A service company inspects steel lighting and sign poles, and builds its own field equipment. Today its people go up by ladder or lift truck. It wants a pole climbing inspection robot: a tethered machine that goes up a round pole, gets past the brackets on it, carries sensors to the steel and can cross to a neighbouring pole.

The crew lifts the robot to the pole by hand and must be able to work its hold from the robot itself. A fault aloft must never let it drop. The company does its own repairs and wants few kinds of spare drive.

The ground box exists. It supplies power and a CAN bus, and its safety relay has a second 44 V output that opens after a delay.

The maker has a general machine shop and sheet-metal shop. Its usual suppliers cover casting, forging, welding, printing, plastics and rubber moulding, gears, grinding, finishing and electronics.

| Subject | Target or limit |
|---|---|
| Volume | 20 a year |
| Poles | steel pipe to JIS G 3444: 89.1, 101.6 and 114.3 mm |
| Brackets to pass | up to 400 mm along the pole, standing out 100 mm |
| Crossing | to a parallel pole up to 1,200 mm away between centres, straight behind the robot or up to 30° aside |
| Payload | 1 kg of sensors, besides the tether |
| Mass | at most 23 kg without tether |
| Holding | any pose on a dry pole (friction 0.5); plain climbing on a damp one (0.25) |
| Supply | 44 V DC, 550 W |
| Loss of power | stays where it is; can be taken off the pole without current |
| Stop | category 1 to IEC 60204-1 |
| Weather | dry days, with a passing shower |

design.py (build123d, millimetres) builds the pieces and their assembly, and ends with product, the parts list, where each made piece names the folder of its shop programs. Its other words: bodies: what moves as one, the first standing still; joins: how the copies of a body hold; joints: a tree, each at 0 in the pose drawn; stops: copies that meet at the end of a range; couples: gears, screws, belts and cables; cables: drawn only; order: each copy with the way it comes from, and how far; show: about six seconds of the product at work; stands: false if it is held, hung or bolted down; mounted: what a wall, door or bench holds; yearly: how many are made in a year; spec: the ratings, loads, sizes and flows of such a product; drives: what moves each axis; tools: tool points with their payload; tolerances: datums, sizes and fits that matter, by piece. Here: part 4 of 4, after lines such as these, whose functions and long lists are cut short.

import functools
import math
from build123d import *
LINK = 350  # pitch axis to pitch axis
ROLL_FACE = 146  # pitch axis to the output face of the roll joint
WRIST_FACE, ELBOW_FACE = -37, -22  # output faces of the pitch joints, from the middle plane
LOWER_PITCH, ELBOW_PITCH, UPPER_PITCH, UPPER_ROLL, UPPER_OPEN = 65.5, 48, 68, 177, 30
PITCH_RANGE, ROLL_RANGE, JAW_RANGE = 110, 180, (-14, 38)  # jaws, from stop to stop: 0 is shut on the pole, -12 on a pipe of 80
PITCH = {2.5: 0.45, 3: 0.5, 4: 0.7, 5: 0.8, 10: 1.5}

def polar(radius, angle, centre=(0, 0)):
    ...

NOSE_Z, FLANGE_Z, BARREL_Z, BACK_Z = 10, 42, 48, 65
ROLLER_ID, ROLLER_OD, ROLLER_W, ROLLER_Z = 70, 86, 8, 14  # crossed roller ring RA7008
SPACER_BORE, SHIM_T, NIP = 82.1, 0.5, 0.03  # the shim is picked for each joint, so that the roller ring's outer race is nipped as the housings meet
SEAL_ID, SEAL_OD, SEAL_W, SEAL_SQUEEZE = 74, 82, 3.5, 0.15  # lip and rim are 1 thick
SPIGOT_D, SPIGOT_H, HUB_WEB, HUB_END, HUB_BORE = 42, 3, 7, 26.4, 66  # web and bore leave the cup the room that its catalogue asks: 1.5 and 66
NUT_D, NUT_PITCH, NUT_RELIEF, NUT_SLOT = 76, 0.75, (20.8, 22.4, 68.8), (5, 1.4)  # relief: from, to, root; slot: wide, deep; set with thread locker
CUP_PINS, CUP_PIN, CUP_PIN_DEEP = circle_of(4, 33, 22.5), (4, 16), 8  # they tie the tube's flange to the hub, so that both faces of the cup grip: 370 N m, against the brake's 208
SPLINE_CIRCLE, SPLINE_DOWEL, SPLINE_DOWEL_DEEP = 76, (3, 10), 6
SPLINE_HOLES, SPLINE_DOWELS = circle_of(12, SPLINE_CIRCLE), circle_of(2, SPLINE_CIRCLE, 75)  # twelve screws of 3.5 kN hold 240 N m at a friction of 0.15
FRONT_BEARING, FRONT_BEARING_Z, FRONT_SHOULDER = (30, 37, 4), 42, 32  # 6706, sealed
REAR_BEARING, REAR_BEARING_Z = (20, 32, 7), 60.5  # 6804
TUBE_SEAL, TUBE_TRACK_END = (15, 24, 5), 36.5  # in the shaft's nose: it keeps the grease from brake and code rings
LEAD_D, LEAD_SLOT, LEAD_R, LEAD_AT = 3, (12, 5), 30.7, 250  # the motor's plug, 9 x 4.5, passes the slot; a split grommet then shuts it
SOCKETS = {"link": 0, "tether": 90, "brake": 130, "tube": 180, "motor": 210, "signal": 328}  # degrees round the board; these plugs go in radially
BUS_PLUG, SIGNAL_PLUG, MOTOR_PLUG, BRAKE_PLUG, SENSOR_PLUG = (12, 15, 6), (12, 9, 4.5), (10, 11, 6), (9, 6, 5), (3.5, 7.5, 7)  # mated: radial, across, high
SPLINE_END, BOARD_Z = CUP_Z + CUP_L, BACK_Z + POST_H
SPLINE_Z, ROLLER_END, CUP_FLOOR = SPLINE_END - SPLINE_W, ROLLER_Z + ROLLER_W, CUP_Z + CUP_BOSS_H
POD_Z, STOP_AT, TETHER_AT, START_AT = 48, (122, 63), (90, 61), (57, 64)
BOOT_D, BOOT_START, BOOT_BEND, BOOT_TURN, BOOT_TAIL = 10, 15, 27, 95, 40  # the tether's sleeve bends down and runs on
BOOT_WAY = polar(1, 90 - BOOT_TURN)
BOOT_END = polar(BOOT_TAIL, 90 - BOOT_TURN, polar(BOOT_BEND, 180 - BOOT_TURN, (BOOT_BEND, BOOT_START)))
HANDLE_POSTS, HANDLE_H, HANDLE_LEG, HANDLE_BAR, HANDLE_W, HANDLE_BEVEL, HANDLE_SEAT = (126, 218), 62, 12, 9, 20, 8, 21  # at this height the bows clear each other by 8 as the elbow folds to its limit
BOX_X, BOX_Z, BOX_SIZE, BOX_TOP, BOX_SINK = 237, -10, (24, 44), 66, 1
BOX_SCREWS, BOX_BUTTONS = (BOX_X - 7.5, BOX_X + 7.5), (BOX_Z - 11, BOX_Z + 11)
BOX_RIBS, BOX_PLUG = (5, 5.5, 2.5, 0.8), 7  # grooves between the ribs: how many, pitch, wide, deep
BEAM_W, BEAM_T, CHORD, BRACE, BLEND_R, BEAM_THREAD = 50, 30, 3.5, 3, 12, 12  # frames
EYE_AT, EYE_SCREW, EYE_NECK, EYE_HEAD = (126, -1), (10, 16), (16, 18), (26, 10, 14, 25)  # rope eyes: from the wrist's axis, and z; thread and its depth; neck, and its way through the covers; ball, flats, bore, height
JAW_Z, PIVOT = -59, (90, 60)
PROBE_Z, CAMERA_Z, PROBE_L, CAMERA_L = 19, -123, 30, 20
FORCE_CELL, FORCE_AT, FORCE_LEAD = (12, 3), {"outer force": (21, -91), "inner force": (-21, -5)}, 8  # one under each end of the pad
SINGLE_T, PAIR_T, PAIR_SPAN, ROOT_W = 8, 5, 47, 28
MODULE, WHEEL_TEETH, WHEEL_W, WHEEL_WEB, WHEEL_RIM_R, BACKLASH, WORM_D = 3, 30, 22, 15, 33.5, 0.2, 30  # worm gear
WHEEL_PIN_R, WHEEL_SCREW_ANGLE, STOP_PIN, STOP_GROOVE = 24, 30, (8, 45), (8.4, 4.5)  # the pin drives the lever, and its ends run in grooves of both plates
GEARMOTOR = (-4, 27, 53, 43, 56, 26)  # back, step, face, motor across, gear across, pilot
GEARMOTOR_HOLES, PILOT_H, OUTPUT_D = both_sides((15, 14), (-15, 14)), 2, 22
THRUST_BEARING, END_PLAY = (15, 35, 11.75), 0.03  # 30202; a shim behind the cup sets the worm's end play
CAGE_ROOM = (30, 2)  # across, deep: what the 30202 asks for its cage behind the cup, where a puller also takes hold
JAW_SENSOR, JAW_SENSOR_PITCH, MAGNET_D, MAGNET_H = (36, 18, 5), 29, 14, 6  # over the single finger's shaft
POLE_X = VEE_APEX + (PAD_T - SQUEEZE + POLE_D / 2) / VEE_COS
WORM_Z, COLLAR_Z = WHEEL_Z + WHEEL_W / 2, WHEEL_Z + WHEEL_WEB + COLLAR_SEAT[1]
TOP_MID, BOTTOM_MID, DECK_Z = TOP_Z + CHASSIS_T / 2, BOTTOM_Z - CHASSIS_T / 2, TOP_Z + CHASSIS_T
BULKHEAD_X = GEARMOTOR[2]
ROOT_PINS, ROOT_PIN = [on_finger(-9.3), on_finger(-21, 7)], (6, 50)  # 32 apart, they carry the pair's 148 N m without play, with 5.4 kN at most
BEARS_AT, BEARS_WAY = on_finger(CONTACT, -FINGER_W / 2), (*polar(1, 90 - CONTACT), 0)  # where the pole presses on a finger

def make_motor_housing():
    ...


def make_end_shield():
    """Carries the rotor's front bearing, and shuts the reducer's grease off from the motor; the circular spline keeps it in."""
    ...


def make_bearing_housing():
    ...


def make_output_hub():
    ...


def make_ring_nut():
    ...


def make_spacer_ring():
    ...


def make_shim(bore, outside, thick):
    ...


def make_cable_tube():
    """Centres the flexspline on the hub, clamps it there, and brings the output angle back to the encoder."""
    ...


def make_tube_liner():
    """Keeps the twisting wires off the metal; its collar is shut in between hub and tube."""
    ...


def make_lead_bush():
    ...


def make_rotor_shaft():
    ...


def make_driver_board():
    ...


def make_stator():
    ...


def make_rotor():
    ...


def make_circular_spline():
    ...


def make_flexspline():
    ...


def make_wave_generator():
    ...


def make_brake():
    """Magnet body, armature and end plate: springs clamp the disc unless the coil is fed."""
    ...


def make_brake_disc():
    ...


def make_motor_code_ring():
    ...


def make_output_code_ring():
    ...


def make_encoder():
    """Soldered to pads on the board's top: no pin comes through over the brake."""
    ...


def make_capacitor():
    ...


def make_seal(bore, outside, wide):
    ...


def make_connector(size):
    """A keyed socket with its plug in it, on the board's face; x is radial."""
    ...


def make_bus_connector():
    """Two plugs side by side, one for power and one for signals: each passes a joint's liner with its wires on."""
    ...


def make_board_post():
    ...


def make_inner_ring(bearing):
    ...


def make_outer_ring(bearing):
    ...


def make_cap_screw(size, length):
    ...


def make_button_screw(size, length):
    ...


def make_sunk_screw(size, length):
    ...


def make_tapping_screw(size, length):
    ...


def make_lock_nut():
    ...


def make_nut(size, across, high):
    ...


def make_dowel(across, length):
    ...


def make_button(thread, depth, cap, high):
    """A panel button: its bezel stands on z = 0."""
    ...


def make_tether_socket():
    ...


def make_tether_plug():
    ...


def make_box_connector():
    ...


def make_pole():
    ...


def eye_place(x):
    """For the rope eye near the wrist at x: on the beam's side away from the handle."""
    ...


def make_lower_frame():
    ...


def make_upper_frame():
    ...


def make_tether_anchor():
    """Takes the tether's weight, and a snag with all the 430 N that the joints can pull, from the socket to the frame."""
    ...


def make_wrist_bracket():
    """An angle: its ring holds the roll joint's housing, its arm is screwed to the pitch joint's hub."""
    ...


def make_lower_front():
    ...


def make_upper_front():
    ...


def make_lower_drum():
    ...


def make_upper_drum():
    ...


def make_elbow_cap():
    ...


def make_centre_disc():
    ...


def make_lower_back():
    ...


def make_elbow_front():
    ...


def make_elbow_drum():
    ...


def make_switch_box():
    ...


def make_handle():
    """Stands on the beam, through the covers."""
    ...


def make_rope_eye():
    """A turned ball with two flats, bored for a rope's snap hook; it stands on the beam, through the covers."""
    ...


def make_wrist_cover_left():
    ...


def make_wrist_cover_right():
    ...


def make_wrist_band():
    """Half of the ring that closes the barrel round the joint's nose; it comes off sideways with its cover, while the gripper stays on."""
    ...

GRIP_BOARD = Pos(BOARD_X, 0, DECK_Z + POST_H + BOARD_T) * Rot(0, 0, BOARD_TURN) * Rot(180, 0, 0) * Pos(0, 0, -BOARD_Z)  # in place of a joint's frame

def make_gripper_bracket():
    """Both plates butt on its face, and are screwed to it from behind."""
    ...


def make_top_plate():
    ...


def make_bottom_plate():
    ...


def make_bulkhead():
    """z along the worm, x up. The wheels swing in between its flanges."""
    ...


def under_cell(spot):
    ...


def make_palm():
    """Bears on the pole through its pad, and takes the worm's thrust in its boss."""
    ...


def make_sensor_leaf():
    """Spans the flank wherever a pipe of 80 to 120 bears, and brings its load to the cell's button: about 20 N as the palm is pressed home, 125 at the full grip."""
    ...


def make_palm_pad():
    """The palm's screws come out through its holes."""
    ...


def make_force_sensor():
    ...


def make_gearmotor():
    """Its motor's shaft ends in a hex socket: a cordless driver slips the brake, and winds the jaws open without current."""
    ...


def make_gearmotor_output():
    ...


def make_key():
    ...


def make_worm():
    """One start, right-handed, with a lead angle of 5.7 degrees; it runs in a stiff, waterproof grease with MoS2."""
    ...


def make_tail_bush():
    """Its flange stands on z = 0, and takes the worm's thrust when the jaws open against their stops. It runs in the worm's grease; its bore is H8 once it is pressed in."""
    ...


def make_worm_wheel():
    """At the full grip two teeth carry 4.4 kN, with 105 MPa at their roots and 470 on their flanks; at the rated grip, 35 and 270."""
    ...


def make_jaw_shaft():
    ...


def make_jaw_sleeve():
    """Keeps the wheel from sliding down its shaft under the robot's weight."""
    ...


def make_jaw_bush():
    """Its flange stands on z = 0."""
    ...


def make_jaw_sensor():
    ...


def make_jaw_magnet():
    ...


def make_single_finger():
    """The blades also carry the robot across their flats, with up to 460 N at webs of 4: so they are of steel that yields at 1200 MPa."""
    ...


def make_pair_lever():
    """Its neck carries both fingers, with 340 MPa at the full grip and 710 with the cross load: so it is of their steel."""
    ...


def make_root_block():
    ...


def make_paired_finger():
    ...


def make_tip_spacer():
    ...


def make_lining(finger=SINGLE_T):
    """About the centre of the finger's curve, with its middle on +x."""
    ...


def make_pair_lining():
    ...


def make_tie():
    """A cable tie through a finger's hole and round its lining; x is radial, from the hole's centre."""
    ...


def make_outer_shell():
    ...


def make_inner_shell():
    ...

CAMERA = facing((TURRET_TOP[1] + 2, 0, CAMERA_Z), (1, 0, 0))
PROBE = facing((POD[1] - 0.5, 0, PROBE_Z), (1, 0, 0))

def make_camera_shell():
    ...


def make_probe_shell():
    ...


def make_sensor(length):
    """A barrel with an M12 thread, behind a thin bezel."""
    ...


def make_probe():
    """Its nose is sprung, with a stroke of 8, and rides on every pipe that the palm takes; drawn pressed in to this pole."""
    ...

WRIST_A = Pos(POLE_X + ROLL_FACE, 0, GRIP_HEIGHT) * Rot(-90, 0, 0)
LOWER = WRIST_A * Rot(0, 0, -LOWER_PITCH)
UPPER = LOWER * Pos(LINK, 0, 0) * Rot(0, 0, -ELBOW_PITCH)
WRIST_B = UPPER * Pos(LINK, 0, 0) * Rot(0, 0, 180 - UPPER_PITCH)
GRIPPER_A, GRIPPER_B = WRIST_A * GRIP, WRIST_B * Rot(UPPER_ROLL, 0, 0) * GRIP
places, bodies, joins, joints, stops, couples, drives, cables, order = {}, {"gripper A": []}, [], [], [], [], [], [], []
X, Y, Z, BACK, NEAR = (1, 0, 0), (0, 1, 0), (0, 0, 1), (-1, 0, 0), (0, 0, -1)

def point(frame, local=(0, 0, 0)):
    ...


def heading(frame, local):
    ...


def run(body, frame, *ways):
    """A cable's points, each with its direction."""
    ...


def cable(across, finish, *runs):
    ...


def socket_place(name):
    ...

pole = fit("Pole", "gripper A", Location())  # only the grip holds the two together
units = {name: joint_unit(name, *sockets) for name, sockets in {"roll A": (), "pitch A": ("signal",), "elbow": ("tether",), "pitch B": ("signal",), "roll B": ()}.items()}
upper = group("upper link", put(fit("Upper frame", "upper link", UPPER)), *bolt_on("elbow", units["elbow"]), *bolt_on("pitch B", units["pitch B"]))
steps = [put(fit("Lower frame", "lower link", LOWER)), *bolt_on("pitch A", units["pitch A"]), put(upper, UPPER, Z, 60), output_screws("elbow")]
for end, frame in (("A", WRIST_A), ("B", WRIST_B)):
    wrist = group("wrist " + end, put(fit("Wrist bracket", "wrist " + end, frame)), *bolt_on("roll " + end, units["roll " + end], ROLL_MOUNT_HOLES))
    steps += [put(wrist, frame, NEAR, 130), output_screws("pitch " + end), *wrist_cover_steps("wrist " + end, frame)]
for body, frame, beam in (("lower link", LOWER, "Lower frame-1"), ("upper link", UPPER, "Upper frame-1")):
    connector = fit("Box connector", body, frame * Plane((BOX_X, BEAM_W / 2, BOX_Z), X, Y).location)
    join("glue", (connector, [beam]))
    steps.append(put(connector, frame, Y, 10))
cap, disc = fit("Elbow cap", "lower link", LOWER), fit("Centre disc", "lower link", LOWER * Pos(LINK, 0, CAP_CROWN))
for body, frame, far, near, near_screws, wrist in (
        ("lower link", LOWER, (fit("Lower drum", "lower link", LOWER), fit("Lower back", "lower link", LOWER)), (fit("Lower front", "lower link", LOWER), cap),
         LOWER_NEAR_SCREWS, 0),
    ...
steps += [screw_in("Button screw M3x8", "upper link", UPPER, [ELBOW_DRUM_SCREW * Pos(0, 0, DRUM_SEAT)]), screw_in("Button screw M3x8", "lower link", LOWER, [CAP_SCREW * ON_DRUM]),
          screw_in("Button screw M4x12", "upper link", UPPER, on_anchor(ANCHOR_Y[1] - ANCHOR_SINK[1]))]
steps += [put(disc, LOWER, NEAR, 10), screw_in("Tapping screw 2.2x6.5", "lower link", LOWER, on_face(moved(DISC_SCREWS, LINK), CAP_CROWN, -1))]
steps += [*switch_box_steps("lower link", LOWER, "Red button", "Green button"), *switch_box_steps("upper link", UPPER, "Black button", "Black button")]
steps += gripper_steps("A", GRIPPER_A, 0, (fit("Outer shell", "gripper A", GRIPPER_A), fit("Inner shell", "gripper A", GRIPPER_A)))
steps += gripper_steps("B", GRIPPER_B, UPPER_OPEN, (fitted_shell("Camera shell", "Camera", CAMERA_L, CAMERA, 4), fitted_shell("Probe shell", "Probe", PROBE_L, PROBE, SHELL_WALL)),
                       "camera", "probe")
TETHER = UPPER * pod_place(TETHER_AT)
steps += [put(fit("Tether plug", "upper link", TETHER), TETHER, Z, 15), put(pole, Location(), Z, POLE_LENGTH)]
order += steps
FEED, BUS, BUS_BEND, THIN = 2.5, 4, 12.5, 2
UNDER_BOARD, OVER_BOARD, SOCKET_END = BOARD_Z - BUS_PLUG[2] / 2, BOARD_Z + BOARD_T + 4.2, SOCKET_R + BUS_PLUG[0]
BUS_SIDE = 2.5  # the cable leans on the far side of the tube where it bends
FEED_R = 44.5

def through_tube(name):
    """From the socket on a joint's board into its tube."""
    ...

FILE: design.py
def under_gusset(x):
    """Along a link's far side and up to the socket of the pitch joint at x."""
    way = -1 if x else 1
    return [((x + way * 106, 0, 22), (-way, 0, 0)), ((x + way * 76, 0, 31), (-way, 0, 0.5)), ((x + way * SOCKET_END, 0, WRIST_FACE + UNDER_BOARD), (-way, 0, 0))]


def into_plug(name, size):
    """The end of a lead at a gripper's board."""
    spot, way = ((size[0], 0, size[2] / 2), BACK) if name in SOCKETS else ((size[0] / 2, 0, size[2]), NEAR)
    return point(GRIP_BOARD * socket_place(name), spot), heading(GRIP_BOARD * socket_place(name), way)


for k, finish in enumerate(("red plastic", "black plastic")):
    low, high = ELBOW_FACE + BACK_Z + 2 + 2.7 * k, ELBOW_FACE + UNDER_BOARD - 1.35 + 2.7 * k
    turn = [((*polar(FEED_R, angle), low), (*polar(1, angle + 90), 0)) for angle in range(115, 386, 45)]
    cable(FEED, finish, run("upper link", UPPER, ((-1, TETHER_AT[1] - 12, low), (-1, -0.7, 0)), *turn, ((*polar(FEED_R + 1, 60), high - 1), (*polar(1, 146), 0.2)),
                            ((7, 47, high), BACK), ((1, SOCKET_END, high), (-0.2, -1, 0))))
cable(BUS, "grey rubber", through_tube("elbow"), run(
    "lower link", LOWER, ((LINK + BUS_SIDE, 0, -36), NEAR), ((LINK - 11.5, 0, -50), BACK), ((LINK - 19, 0, -47.5), (-1, 0, 0.7)), ((296, 0, -23), (-1, 0, 0.7)), ((264, 0, 7), (-1, 0, 1)),
    ((232, 0, 22), BACK), *under_gusset(0)))
cable(BUS, "grey rubber", run("upper link", UPPER, ((SOCKET_END, 0, ELBOW_FACE + UNDER_BOARD), X), ((80, 0, 41), (1, 0, -0.65)), ((124, 0, 22), X), *under_gusset(LINK)))
for end, wrist, gripper in (("A", WRIST_A, GRIPPER_A), ("B", WRIST_B, GRIPPER_B)):
    socket_x, outside = UNDER_BOARD - ROLL_FACE, -SOCKET_END - BUS_BEND
    cable(BUS, "grey rubber", through_tube("pitch " + end), run(
        "wrist " + end, wrist, ((BUS_SIDE, 0, -SOCKET_END), NEAR), ((BUS_SIDE - BUS_BEND, 0, outside), BACK), ((socket_x + BUS_BEND, 0, outside), BACK), ((socket_x, 0, -SOCKET_END), Z)))
    body, motor_top = "gripper " + end, WORM_Z + GEARMOTOR[3] / 2
    cable(BUS, "grey rubber", through_tube("roll " + end), run(
        body, gripper, ((SPIGOT_H, 0, 0), X), ((92, 2, 0), (1, 0.1, 0)), ((119, 22, -7), (0.3, 1, -0.35)), ((112, 39, -18), (-1, 0.1, -0.3)), into_plug("link", BUS_PLUG)))
    cable(LEAD_D, "black rubber", run(body, gripper, ((21, 0, motor_top), Z), ((17, -9, -31), (-0.15, -0.6, 1)), into_plug("motor", MOTOR_PLUG)))
    for socket, size, side in (("signal", SIGNAL_PLUG, 1), ("brake", BRAKE_PLUG, -1)):
        cable(THIN, "black rubber", run(body, gripper, ((22, side * 12, motor_top - 3.6), (0, side * 0.4, 1)), ((27, side * 26, -33), (0.6, side, 0.3)), ((48, side * 46, -27), (1, side * 0.6, 0.2)),
                                        ((68 + 3 * side, side * 50, -22), X), into_plug(socket, size)))
    cable(THIN, "black rubber", run(body, gripper, ((PIVOT[0], PIVOT[1] - 4, DECK_Z + JAW_SENSOR[2]), Z), ((86, 48, -14), (-0.3, -1, 0.8)), ((78, 28, -7), (-0.3, -1, 0)), into_plug("jaw", SENSOR_PLUG)))
    outer, inner = [(point(under_cell(spot)), BACK) for spot in FORCE_AT.values()]
    cable(THIN, "black rubber", run(body, gripper, inner, ((104, -18, -5), (-1, 0.3, 0)), ((91, -11, -8), (-1, 0.5, -0.6)), into_plug("inner force", SENSOR_PLUG)))
    cable(THIN, "black rubber", run(
        body, gripper, outer, ((129, 24, -93), (-1, 0.4, -0.45)), ((116, 32, -97), (-1, 0.4, 0)), ((56, 52, -97), (-1, 0.4, 0)), ((36, 60, -80), (-0.2, 0.1, 1)), ((36, 60, -30), Z),
        ((46, 34, -6), (0.4, -1, 0)), into_plug("outer force", SENSOR_PLUG)))
# Camera and probe are plugged in while their shell is held off: their leads have that much to spare.
cable(THIN, "black rubber", run(
    "gripper B", GRIPPER_B, (point(PROBE, (0, 0, -PROBE_L)), BACK), ((76, -3, 10), (-1, -0.3, -0.4)), ((44, -22, 3), (-1, -1, -0.2)), ((50, -52, -2), (1, -0.6, 0)), ((96, -58, -4), X),
    ((108, -40, -4), (-0.3, 1, 0)), ((82, -25, -5), (-1, 0.5, 0)), into_plug("probe", SENSOR_PLUG)))
cable(THIN, "black rubber", run(
    "gripper B", GRIPPER_B, (point(CAMERA, (0, 0, -CAMERA_L)), BACK), ((28, -6, -112), (-0.2, -0.7, 1)), ((28, -32, -98), (0.1, -1, 0.15)), ((36, -62, -84), (0.2, -0.5, 1)), ((44, -82, -52), (0, -0.1, 1)),
    ((38, -64, -20), (-0.1, 1, 0.8)), ((46, -28, -6), (0.4, 1, 0)), into_plug("camera", SENSOR_PLUG)))
signal_x, signal_y = polar(SOCKET_END, SOCKETS["signal"])
for body, frame, x, along in (
        ("lower link", LOWER, 0, [((BOX_X - 12, 27, 22), BACK), ((196, 24, 23), (-1, -0.4, 0.1)), ((170, 2, 26.5), (-1, -0.6, 0)), ((130, -6, 23), BACK), ((104, -6, 22.5), BACK)]),
        ("upper link", UPPER, LINK, [((BOX_X + 12, 20, 21), (1, -0.7, 0.3))])):
    way = -1 if x else 1
    cable(THIN, "black rubber", run(
        body, frame, ((BOX_X, BEAM_W / 2 + BOX_PLUG / 2, BOX_Z + BOX_PLUG / 2), Z), ((BOX_X, BEAM_W / 2 + BOX_PLUG / 2, 9), Z), *along, ((x + way * 76, -way * 9, 31), (-way, -way * 0.2, 0.45)),
        ((x + way * 50, -way * 17, 40.5), (-way, -way * 0.4, 0.1)), ((x + way * signal_x, way * signal_y, WRIST_FACE + BOARD_Z - SIGNAL_PLUG[2] / 2), (-way, 0, 0))))
    for z, side in zip(BOX_BUTTONS, (-1, 1)):  # the buttons' tails lie in a loop, so that they are plugged in with the box held off
        cable(THIN, "black rubber", run(
            body, frame, ((BOX_X, BOX_TOP - 13, z), (0, -1, 0)), ((BOX_X - 5, 44, z + 3 * side), (0, -1, 0.3 * side)), ((BOX_X, 40, z + 6 * side), X), ((BOX_X + 5, 45, z + side), (0, 1, -side)),
            ((BOX_X + 1.2 * side, 46, BOX_Z + 4 * side), (-0.3, -0.6, -side)), ((BOX_X + 1.2 * side, BEAM_W / 2 + BOX_PLUG, BOX_Z), (0, -1, 0))))
for (angle, radius), depth, side in ((STOP_AT, 15, 1), (START_AT, 13, -1)):
    between = (angle + TETHER_AT[0]) / 2
    cable(THIN, "black rubber", run("upper link", UPPER, ((*polar(radius - depth, angle), POD_Z + 5), (*polar(-1, angle + 40 * side), 0.6)),
                                    ((*polar(FEED_R, between), POD_Z + 11), (*polar(1, between - 90 * side), 0)), ((-3 * side, TETHER_AT[1] - 12, POD_Z + 6.5), (0.5 * side, 1, -0.5))))
DOWNWARD = (0, 0, -1)
cable(8, "grey rubber", run("upper link", TETHER, ((BOOT_END[0], 0, BOOT_END[1]), (BOOT_WAY[0], 0, BOOT_WAY[1]))),
      run("gripper A", Location(), ((602, POD_Z, 440), (-0.1, 0, -1)), ((586, POD_Z, 260), DOWNWARD), ((582, POD_Z, 50), DOWNWARD), ((614, 90, 4), (0.6, 1, 0)), ((704, 240, 4), (0.6, 1, 0))))
cable(2.5, "black rubber", run("upper link", UPPER, ((HANDLE_POSTS[0] - HANDLE_LEG / 2, 41, 6), (-0.7, 1, 0)), ((60, 70, 12), (-1, 0.25, 0)), ((-20, 80, 14), (-1, -0.05, 0))),
      run("gripper A", Location(), ((600, 14, 440), (0.2, 0, -1)), ((580, 14, 285), (-0.33, 0, -1)), ((494, 14, 80), (-0.45, 0, -1)), ((424, 30, 1.5), (-1, 0.5, 0))))
cable(2.5, "black rubber", run("lower link", LOWER, ((HANDLE_POSTS[1] - 12, BEAM_W / 2 + HANDLE_H, 4), (0.2, 1, 0))),
      run("gripper A", Location(), ((594, 24, 446), (1, 0, 0)), ((610, 26, 380), (-0.1, 0, -1)), ((582, 22, 280), (-0.33, 0, -1)), ((496, 22, 80), (-0.45, 0, -1)), ((428, 38, 1.5), (-1, 0.5, 0))))

# ================================================================ the pieces
BLACK, ANODISED, STEEL = "#1d1d20 plastic", "#1d1d20 anodised", "steel"
ROLLER_RING = (ROLLER_ID, ROLLER_OD, ROLLER_W)


def made(material, finish, *names, **more):
    return {name: {"folder": name.lower().replace(" ", "_"), "material": material, "finish": finish, **more} for name in names}


def thread(male, across, pitch, start, end, at=(0, 0)):
    return {"male": male, "d": across, "pitch": pitch, "from": [*at, start], "to": [*at, end]}


def eye_thread(x):
    """In a link frame, for the rope eye near the wrist at x."""
    at = eye_place(x)
    return {**thread(False, EYE_SCREW[0], PITCH[EYE_SCREW[0]], 0, 0), "from": point(at), "to": point(at, (0, 0, -EYE_SCREW[1]))}


def bought(name, grams, finish=STEEL, **more):
    return {"bought": name, "grams": grams, "finish": finish, **more}


MOTOR = "frameless brushless motor 69 x 18, 48 V 150 W, 0.8 N m rated, 2.3 N m peak"
REDUCER = "strain wave reducer set CSF-25-160-2A, 160:1, 108 N m mean, 176 N m peak"
BRAKE = "slim spring-applied holding brake 56 x 14, 1.3 N m, 48 V 7 W"
GEAR_MOTOR = "flat brushless gear motor 48 V 70 W, Hall sensors, spring-applied brake 0.2 N m, strain wave 100:1, 9 N m rated, 28 N m peak"
BUTTON = "push button 12 mm, IP67, one make contact, 24 V 1 A"
WETTED = ("Screw M3x50", "Screw M4x30", "Screw M5x16")
pieces = {
    **made("aluminium 6061-T6", "aluminium", "Motor housing", "Spacer ring", "Bulkhead", "Root block", "Tip spacer", "Jaw sleeve"),
    **made("aluminium 7075-T6", "aluminium", "Lower frame", threads=[eye_thread(0)]),
    **made("aluminium 7075-T6", "aluminium", "Upper frame", threads=[eye_thread(LINK)]),
    **made("aluminium 7075-T6", "aluminium", "Wrist bracket", "Top plate", "Bottom plate", "End shield", "Sensor leaf", "Tether anchor"),
    **made("aluminium 7075-T6", ANODISED, "Bearing housing", "Gripper bracket", "Palm"),
    **made("wear steel 450 HB", "#1d1d20 paint", "Single finger", "Paired finger", "Pair lever"),
    **made("aluminium 7075-T6", ANODISED, "Output hub", threads=[thread(True, ROLLER_ID, NUT_PITCH, NUT_RELIEF[1], HUB_END - 0.6)]),
    **made("aluminium 7075-T6", "aluminium", "Ring nut", threads=[thread(False, ROLLER_ID, NUT_PITCH, ROLLER_END, HUB_END)]),
    **made("aluminium 5052-H32", "#505054 paint", "Centre disc"),
    **made("alloy steel 42CrMo4", "blackened steel", "Rotor shaft", "Cable tube", "Worm", "Jaw shaft"),
    **made("alloy steel 42CrMo4", "zinc steel", "Rope eye", threads=[thread(True, EYE_SCREW[0], PITCH[EYE_SCREW[0]], 0, 1 - EYE_SCREW[1])]),
    **made("phosphor bronze", "bronze", "Worm wheel"),
    **made("acetal (POM)", "white plastic", "Tube liner"),
    **made("rubber", "#d8c8a0 rubber", "Lining", "Pair lining", "Palm pad"),
    **made("PA12", BLACK, "Lower front", "Lower drum", "Lower back", "Elbow cap", "Upper front", "Upper drum", "Elbow front", "Elbow drum", "Switch box", "Handle",
           "Wrist cover left", "Wrist cover right", "Outer shell", "Inner shell", "Camera shell", "Probe shell"),
    **made("PA12", "#c6ee14 paint", "Wrist band"),
    **made("FR4", "green plastic", "Driver board"),
    "Pole": bought("steel pipe 114.3 x 3.5, JIS G 3444", 12400, "#8e9194 paint", prop=True),
    "Motor stator": bought(MOTOR, 175, "copper"), "Motor rotor": bought(MOTOR, 75),
    "Circular spline": bought(REDUCER, 195, threads=[thread(False, 3, PITCH[3], SPLINE_END, SPLINE_Z, at) for at in SPLINE_HOLES]),
    "Flexspline": bought(REDUCER, 50), "Wave generator": bought(REDUCER, 110),
    "Roller ring inner": bought("crossed roller bearing RA7008", 45), "Roller ring outer": bought("crossed roller bearing RA7008", 55),
    "Thrust bearing inner": bought("taper roller bearing 30202", 15), "Thrust bearing outer": bought("taper roller bearing 30202", 38),
    "Tail bush": bought("flanged bronze bush ISO 4379 F 15 x 21 x 10, flange 27 x 3, CuSn8", 21, "bronze"),
    **{f"Bearing 6804 {part}": {"bought": "BEARING 6804"} for part in ("inner", "outer")},
    **{f"Bearing 6706 {part}": bought("sealed thin-section ball bearing 6706-2RS, 30 x 37 x 4", 4) for part in ("inner", "outer")},
    "Seal": bought("rotary shaft seal 74 x 82 x 3.5", 4, "black rubber", material="rubber NBR"),
    "Tube seal": bought("rotary shaft seal 15 x 24 x 5", 2, "black rubber", material="rubber NBR"),
    "Lead bush": bought("split rubber grommet for a slot of 12 x 5, cable 3", 0.3, "black rubber", material="rubber NBR"),
    "Shim ring": bought("shim ring 82.1 x 85.8, from a set of 0.4 to 0.7 in steps of 0.02", 1.9), "Thrust shim": bought("precision shim ring 30 x 35, to suit", 1),
    "Jaw bush": bought("flanged plain bush 18 x 20 x 9, PTFE on bronze, dry running", 6, "bronze"), "Stop pin": bought("hardened dowel pin ISO 8734 8x45", 17.7),
    "Cup pin": bought("hardened dowel pin ISO 8734 4x16", 1.6), "Root pin": bought("hardened stainless dowel pin ISO 8734 6x50, blackened", 11, "blackened steel"),
    "Jaw sensor": bought("absolute magnetic angle sensor, potted, 3.3 V, I2C, IP67", 5, "black plastic"), "Jaw magnet": bought("diametral magnet in a nylon holder 14 x 6", 3, "black plastic"),
    "Force sensor": bought("button load cell 12 x 3, 1 kN, potted with its amplifier, 3.3 V, I2C, IP67", 3, "stainless steel"),
    "Brake": bought(BRAKE, 150, "blackened steel"), "Brake disc": bought(BRAKE, 10),
    "Encoder": bought("magnetic encoder read head for two absolute rings, 3.3 V, SPI, surface-mounted", 5, "black plastic"),
    "Capacitor": bought("electrolytic capacitor 47 uF 63 V, surface-mounted, 8 x 10.2", 1, "aluminium"),
    "Motor code ring": bought("magnetic code ring 32, absolute (nonius)", 6), "Output code ring": bought("magnetic code ring 21, absolute", 2),
    "Bus connector": bought("keyed socket with a 2-way plug of 60 V 13 A and a 3-way plug of 2 A, each 7 x 5", 2, "black plastic"), "Motor connector": bought("keyed 3-way socket with plug, 60 V 7 A", 1, "white plastic"),
    "Brake connector": bought("keyed 2-way socket with plug, 60 V 2 A", 0.5, "white plastic"), "Signal connector": bought("keyed 5-way socket with plug, pitch 1.5, 1 A", 1, "white plastic"),
    "Sensor connector": bought("keyed 4-way socket with plug, pitch 1.5, 1 A", 0.3, "white plastic"), "Box connector": bought("keyed 4-way line socket with plug, self-adhesive, 1 A", 0.5, "white plastic"),
    "Board post": bought("spacer sleeve 3.2 x 6 x 16", 0.8, "aluminium"),
    "Gear motor": bought(GEAR_MOTOR, 600, "blackened steel", threads=[thread(False, 4, PITCH[4], BULKHEAD_X, BULKHEAD_X - 8, at) for at in GEARMOTOR_HOLES]),
    "Gear motor output": bought(GEAR_MOTOR, 45), "Key": bought("parallel key DIN 6885 A 5x5x20", 3.7),
    "Cable tie": bought("cable tie 2.4 mm", 0.1, "black plastic", flexible=True),
    "Stop button": bought("emergency stop button 16 mm, two break contacts, 60 V 2 A", 14, "red plastic", threads=[thread(True, 16, 1, 0, -8)]),
    **{f"{colour} button": bought(BUTTON, 5, f"{finish} plastic", threads=[thread(True, 12, 0.75, 0, -8)]) for colour, finish in (("Red", "red"), ("Green", "#18b080"), ("Black", "black"))},
    "Tether socket": bought("hybrid panel socket M16 in a metal shell, 2 poles of 60 V 16 A and 10 of 2 A for signals, IP67", 22, "black plastic", threads=[thread(True, 16, 1, 0, -12), thread(True, 16, 0.75, 2, 8)]),
    "Tether plug": bought("hybrid cable plug M16 in a metal shell, with cable clamp and sleeve, 2 poles of 60 V 16 A and 10 of 2 A for signals, IP67", 40, "black rubber", threads=[thread(False, 16, 0.75, 2, 8)]),
    "Panel nut M12": bought("panel nut M12 x 0.75", 1, threads=[thread(False, 12, 0.75, 0, 2)]),
    "Panel nut M16": bought("panel nut M16 x 1", 2, threads=[thread(False, 16, 1, 0, 2)]),
    "Camera": bought("barrel camera M12, serial, 3.3 V 0.3 W, IP67", 12, "black plastic", threads=[thread(True, 12, 0.75, 0, -CAMERA_L)]),
    "Probe": bought("spring-loaded eddy current probe M12, stroke 8, 3.3 V 0.1 W, IP67", 20, "black plastic", threads=[thread(True, 12, 0.75, 0, -PROBE_L)]),
    "Lock nut M5": {"bought": "ISO7040 M5", "finish": "stainless steel"},
    **{name: {"bought": "TAPPING " + name.split()[2], "finish": "stainless steel"} for name in places if name.startswith("Tapping screw")},
    **{name: {"bought": "ISO2338 " + name.split()[1]} for name in places if name.startswith("Dowel")},
    **{name: {"bought": "ISO4762 " + name.split()[1], "finish": "stainless steel" if name in WETTED else "zinc steel"} for name in places if name.startswith("Screw")},
    **{name: {"bought": "ISO10642 " + name.split()[2], "finish": "zinc steel"} for name in places if name.startswith("Sunk screw")},
    **{name: {"bought": "ISO7380 " + name.split()[2], "finish": "stainless steel"} for name in places if name.startswith("Button screw")}}


def posed(lower, elbow, upper):
    return {"pitch A": lower - LOWER_PITCH, "elbow": elbow - ELBOW_PITCH, "pitch B": upper - UPPER_PITCH}


def copies(name, shape):
    return [place * shape for place in places[name]]


if __name__ == "__main__":
    assembly = Compound(children=[
        *copies("Motor housing", make_motor_housing()),  # Motor housing
        *copies("Spacer ring", make_spacer_ring()),  # Spacer ring
        *copies("Bulkhead", make_bulkhead()),  # Bulkhead
        *copies("Root block", make_root_block()),  # Root block
        *copies("Tip spacer", make_tip_spacer()),  # Tip spacer
        *copies("Jaw sleeve", make_jaw_sleeve()),  # Jaw sleeve
        *copies("Lower frame", make_lower_frame()),  # Lower frame
        *copies("Upper frame", make_upper_frame()),  # Upper frame
        *copies("Wrist bracket", make_wrist_bracket()),  # Wrist bracket
        *copies("Top plate", make_top_plate()),  # Top plate
        *copies("Bottom plate", make_bottom_plate()),  # Bottom plate
        *copies("End shield", make_end_shield()),  # End shield
        *copies("Sensor leaf", make_sensor_leaf()),  # Sensor leaf
        *copies("Tether anchor", make_tether_anchor()),  # Tether anchor
        *copies("Jaw shaft", make_jaw_shaft()),  # Jaw shaft
        *copies("Bearing housing", make_bearing_housing()),  # Bearing housing
        *copies("Gripper bracket", make_gripper_bracket()),  # Gripper bracket
        *copies("Palm", make_palm()),  # Palm
        *copies("Single finger", make_single_finger()),  # Single finger
        *copies("Paired finger", make_paired_finger()),  # Paired finger
        *copies("Pair lever", make_pair_lever()),  # Pair lever
        *copies("Output hub", make_output_hub()),  # Output hub
        *copies("Ring nut", make_ring_nut()),  # Ring nut
        *copies("Centre disc", make_centre_disc()),  # Centre disc
        *copies("Rotor shaft", make_rotor_shaft()),  # Rotor shaft
        *copies("Cable tube", make_cable_tube()),  # Cable tube
        *copies("Worm", make_worm()),  # Worm
        *copies("Worm wheel", make_worm_wheel()),  # Worm wheel
        *copies("Tube liner", make_tube_liner()),  # Tube liner
        *copies("Lining", make_lining()),  # Lining
        *copies("Pair lining", make_pair_lining()),  # Pair lining
        *copies("Palm pad", make_palm_pad()),  # Palm pad
        *copies("Lower front", make_lower_front()),  # Lower front
        *copies("Lower drum", make_lower_drum()),  # Lower drum
        *copies("Lower back", make_lower_back()),  # Lower back
        *copies("Elbow cap", make_elbow_cap()),  # Elbow cap
        *copies("Upper front", make_upper_front()),  # Upper front
        *copies("Upper drum", make_upper_drum()),  # Upper drum
        *copies("Elbow front", make_elbow_front()),  # Elbow front
        *copies("Elbow drum", make_elbow_drum()),  # Elbow drum
        *copies("Switch box", make_switch_box()),  # Switch box
        *copies("Handle", make_handle()),  # Handle
        *copies("Rope eye", make_rope_eye()),  # Rope eye
        *copies("Wrist cover left", make_wrist_cover_left()),  # Wrist cover left
        *copies("Wrist cover right", make_wrist_cover_right()),  # Wrist cover right
        *copies("Outer shell", make_outer_shell()),  # Outer shell
        *copies("Inner shell", make_inner_shell()),  # Inner shell
        *copies("Camera shell", make_camera_shell()),  # Camera shell
        *copies("Probe shell", make_probe_shell()),  # Probe shell
        *copies("Wrist band", make_wrist_band()),  # Wrist band
        *copies("Driver board", make_driver_board()),  # Driver board
        *copies("Pole", make_pole()),  # Pole
        *copies("Motor stator", make_stator()),  # Motor stator
        *copies("Motor rotor", make_rotor()),  # Motor rotor
        *copies("Circular spline", make_circular_spline()),  # Circular spline
        *copies("Flexspline", make_flexspline()),  # Flexspline
        *copies("Wave generator", make_wave_generator()),  # Wave generator
        *copies("Roller ring inner", make_inner_ring(ROLLER_RING)),  # Roller ring inner
        *copies("Roller ring outer", make_outer_ring(ROLLER_RING)),  # Roller ring outer
        *copies("Thrust bearing inner", make_inner_ring(THRUST_BEARING)),  # Thrust bearing inner
        *copies("Thrust bearing outer", make_outer_ring(THRUST_BEARING)),  # Thrust bearing outer
        *copies("Bearing 6706 inner", make_inner_ring(FRONT_BEARING)),  # Bearing 6706 inner
        *copies("Bearing 6706 outer", make_outer_ring(FRONT_BEARING)),  # Bearing 6706 outer
        *copies("Bearing 6804 inner", make_inner_ring(REAR_BEARING)),  # Bearing 6804 inner
        *copies("Bearing 6804 outer", make_outer_ring(REAR_BEARING)),  # Bearing 6804 outer
        *copies("Tail bush", make_tail_bush()),  # Tail bush
        *copies("Seal", make_seal(SEAL_ID, SEAL_OD, SEAL_W)),  # Seal
        *copies("Tube seal", make_seal(*TUBE_SEAL)),  # Tube seal
        *copies("Lead bush", make_lead_bush()),  # Lead bush
        *copies("Shim ring", make_shim(SPACER_BORE, ROLLER_OD - 0.2, SHIM_T + NIP)),  # Shim ring
        *copies("Thrust shim", make_shim(CAGE_ROOM[0], THRUST_BEARING[1] - 0.2, SHIM_T)),  # Thrust shim
        *copies("Jaw bush", make_jaw_bush()),  # Jaw bush
        *copies("Stop pin", make_dowel(*STOP_PIN)),  # Stop pin
        *copies("Cup pin", make_dowel(*CUP_PIN)),  # Cup pin
        *copies("Root pin", make_dowel(*ROOT_PIN)),  # Root pin
        *copies("Jaw sensor", make_jaw_sensor()),  # Jaw sensor
        *copies("Jaw magnet", make_jaw_magnet()),  # Jaw magnet
        *copies("Force sensor", make_force_sensor()),  # Force sensor
        *copies("Brake", make_brake()),  # Brake
        *copies("Brake disc", make_brake_disc()),  # Brake disc
        *copies("Encoder", make_encoder()),  # Encoder
        *copies("Capacitor", make_capacitor()),  # Capacitor
        *copies("Motor code ring", make_motor_code_ring()),  # Motor code ring
        *copies("Output code ring", make_output_code_ring()),  # Output code ring
        *copies("Bus connector", make_bus_connector()),  # Bus connector
        *copies("Motor connector", make_connector(MOTOR_PLUG)),  # Motor connector
        *copies("Brake connector", make_connector(BRAKE_PLUG)),  # Brake connector
        *copies("Signal connector", make_connector(SIGNAL_PLUG)),  # Signal connector
        *copies("Sensor connector", make_connector(SENSOR_PLUG)),  # Sensor connector
        *copies("Box connector", make_box_connector()),  # Box connector
        *copies("Board post", make_board_post()),  # Board post
        *copies("Gear motor", make_gearmotor()),  # Gear motor
        *copies("Gear motor output", make_gearmotor_output()),  # Gear motor output
        *copies("Key", make_key()),  # Key
        *copies("Cable tie", make_tie()),  # Cable tie
        *copies("Stop button", make_button(16, 15, 22, 11)),  # Stop button
        *copies("Red button", make_button(12, 13, 12, 6)),  # Red button
        *copies("Green button", make_button(12, 13, 12, 6)),  # Green button
        *copies("Black button", make_button(12, 13, 12, 4)),  # Black button
        *copies("Tether socket", make_tether_socket()),  # Tether socket
        *copies("Tether plug", make_tether_plug()),  # Tether plug
        *copies("Panel nut M12", make_nut(12, 14, 2)),  # Panel nut M12
        *copies("Panel nut M16", make_nut(16, 18.5, 2)),  # Panel nut M16
        *copies("Camera", make_sensor(CAMERA_L)),  # Camera
        *copies("Probe", make_probe()),  # Probe
        *copies("Lock nut M5", make_lock_nut()),  # Lock nut M5
        *copies("Tapping screw 2.9x9.5", make_tapping_screw(2.9, 9.5)),  # Tapping screw 2.9x9.5
        *copies("Tapping screw 2.2x6.5", make_tapping_screw(2.2, 6.5)),  # Tapping screw 2.2x6.5
        *copies("Dowel 3x16", make_dowel(3, 16)),  # Dowel 3x16
        *copies("Dowel 3x10", make_dowel(*SPLINE_DOWEL)),  # Dowel 3x10
        *copies("Dowel 4x12", make_dowel(4, 12)),  # Dowel 4x12
        *copies("Screw M5x20", make_cap_screw(5, 20)),  # Screw M5x20
        *copies("Screw M3x10", make_cap_screw(3, 10)),  # Screw M3x10
        *copies("Screw M3x25", make_cap_screw(3, 25)),  # Screw M3x25
        *copies("Screw M3x30", make_cap_screw(3, 30)),  # Screw M3x30
        *copies("Screw M5x14", make_cap_screw(5, 14)),  # Screw M5x14
        *copies("Screw M4x30", make_cap_screw(4, 30)),  # Screw M4x30
        *copies("Screw M3x50", make_cap_screw(3, 50)),  # Screw M3x50
        *copies("Screw M5x16", make_cap_screw(5, 16)),  # Screw M5x16
        *copies("Screw M4x16", make_cap_screw(4, 16)),  # Screw M4x16
        *copies("Screw M2.5x10", make_cap_screw(2.5, 10)),  # Screw M2.5x10
        *copies("Screw M4x14", make_cap_screw(4, 14)),  # Screw M4x14
        *copies("Screw M5x25", make_cap_screw(5, 25)),  # Screw M5x25
        *copies("Sunk screw M5x14", make_sunk_screw(5, 14)),  # Sunk screw M5x14
        *copies("Sunk screw M3x8", make_sunk_screw(3, 8)),  # Sunk screw M3x8
        *copies("Button screw M2.5x6", make_button_screw(2.5, 6)),  # Button screw M2.5x6
        *copies("Button screw M3x8", make_button_screw(3, 8)),  # Button screw M3x8
        *copies("Button screw M3x16", make_button_screw(3, 16)),  # Button screw M3x16
        *copies("Button screw M5x60", make_button_screw(5, 60)),  # Button screw M5x60
        *copies("Button screw M4x12", make_button_screw(4, 12)),  # Button screw M4x12
    ])

product = {
    "name": "Pole climbing inspection robot",
    "yearly": 20,
    "pieces": pieces,
    "bodies": bodies,
    "joins": joins,
    "joints": joints,
    "stops": stops,
    "couples": couples,
    "drives": drives,
    "tools": [{"on": "Palm-2", "at": point(GRIPPER_B, (POLE_X, 0, JAW_Z)), "payload_kg": 1}],
    "tolerances": {"together": [["Output hub", "Cable tube"], ["Bearing housing", "Motor housing"],  # pin holes: clamped, reamed as one, and marked as a set
                                ["Pair lever", "Paired finger"], ["Pair lever", "Root block"], ["Paired finger", "Root block"]]},
    "cables": cables,
    "order": order,
    "stands": False,  # for dry weather: the covers only shed a shower, and the boards are varnished
    "mounted": pole,
    "show": [
        {"move": {**posed(74, 28, 78), "roll B": UPPER_ROLL - 180}, "seconds": 0.8},
        {"move": posed(78, 24, 78), "seconds": 0.4},
        {"move": {"grip B": -UPPER_OPEN * WHEEL_TEETH}, "seconds": 0.7},
        {"move": {"grip A": UPPER_OPEN * WHEEL_TEETH}, "seconds": 0.5},
        {"move": {"grip A": 0}, "seconds": 0.5},
        {"move": {"grip B": 0}, "seconds": 0.5},
        {"move": posed(45, 48, 87), "seconds": 0.7},
        {"move": {"roll A": 80, "roll B": -180}, "seconds": 1.2},
        {"move": {"roll A": 0, "roll B": 0}, "seconds": 1},
        {"move": posed(LOWER_PITCH, ELBOW_PITCH, UPPER_PITCH), "seconds": 0.6}],
    "spec": {"grams": 19000, "volts": 44, "watts": 550,
             "work": [{"drive": "grip A", "by": "motor", "out": "single A", "travel": JAW_RANGE[1] - JAW_RANGE[0], "newtons": 60000, "rated": 9000}],
             "loads": [{"on": "Single finger-1", "newtons": 460, "way": [0, 0, 1], "at": point(places["Single finger"][0], (*BEARS_AT, SINGLE_T / 2))},
                       {"on": "Pair lever-1", "newtons": 1600, "way": heading(places["Pair lever"][0], BEARS_WAY), "at": point(places["Pair lever"][0], (*BEARS_AT, SINGLE_T / 2))},
                       {"on": "Tether anchor-1", "newtons": 430, "way": list(DOWNWARD), "at": point(TETHER, (0, 0, BOOT_START))}]},
}
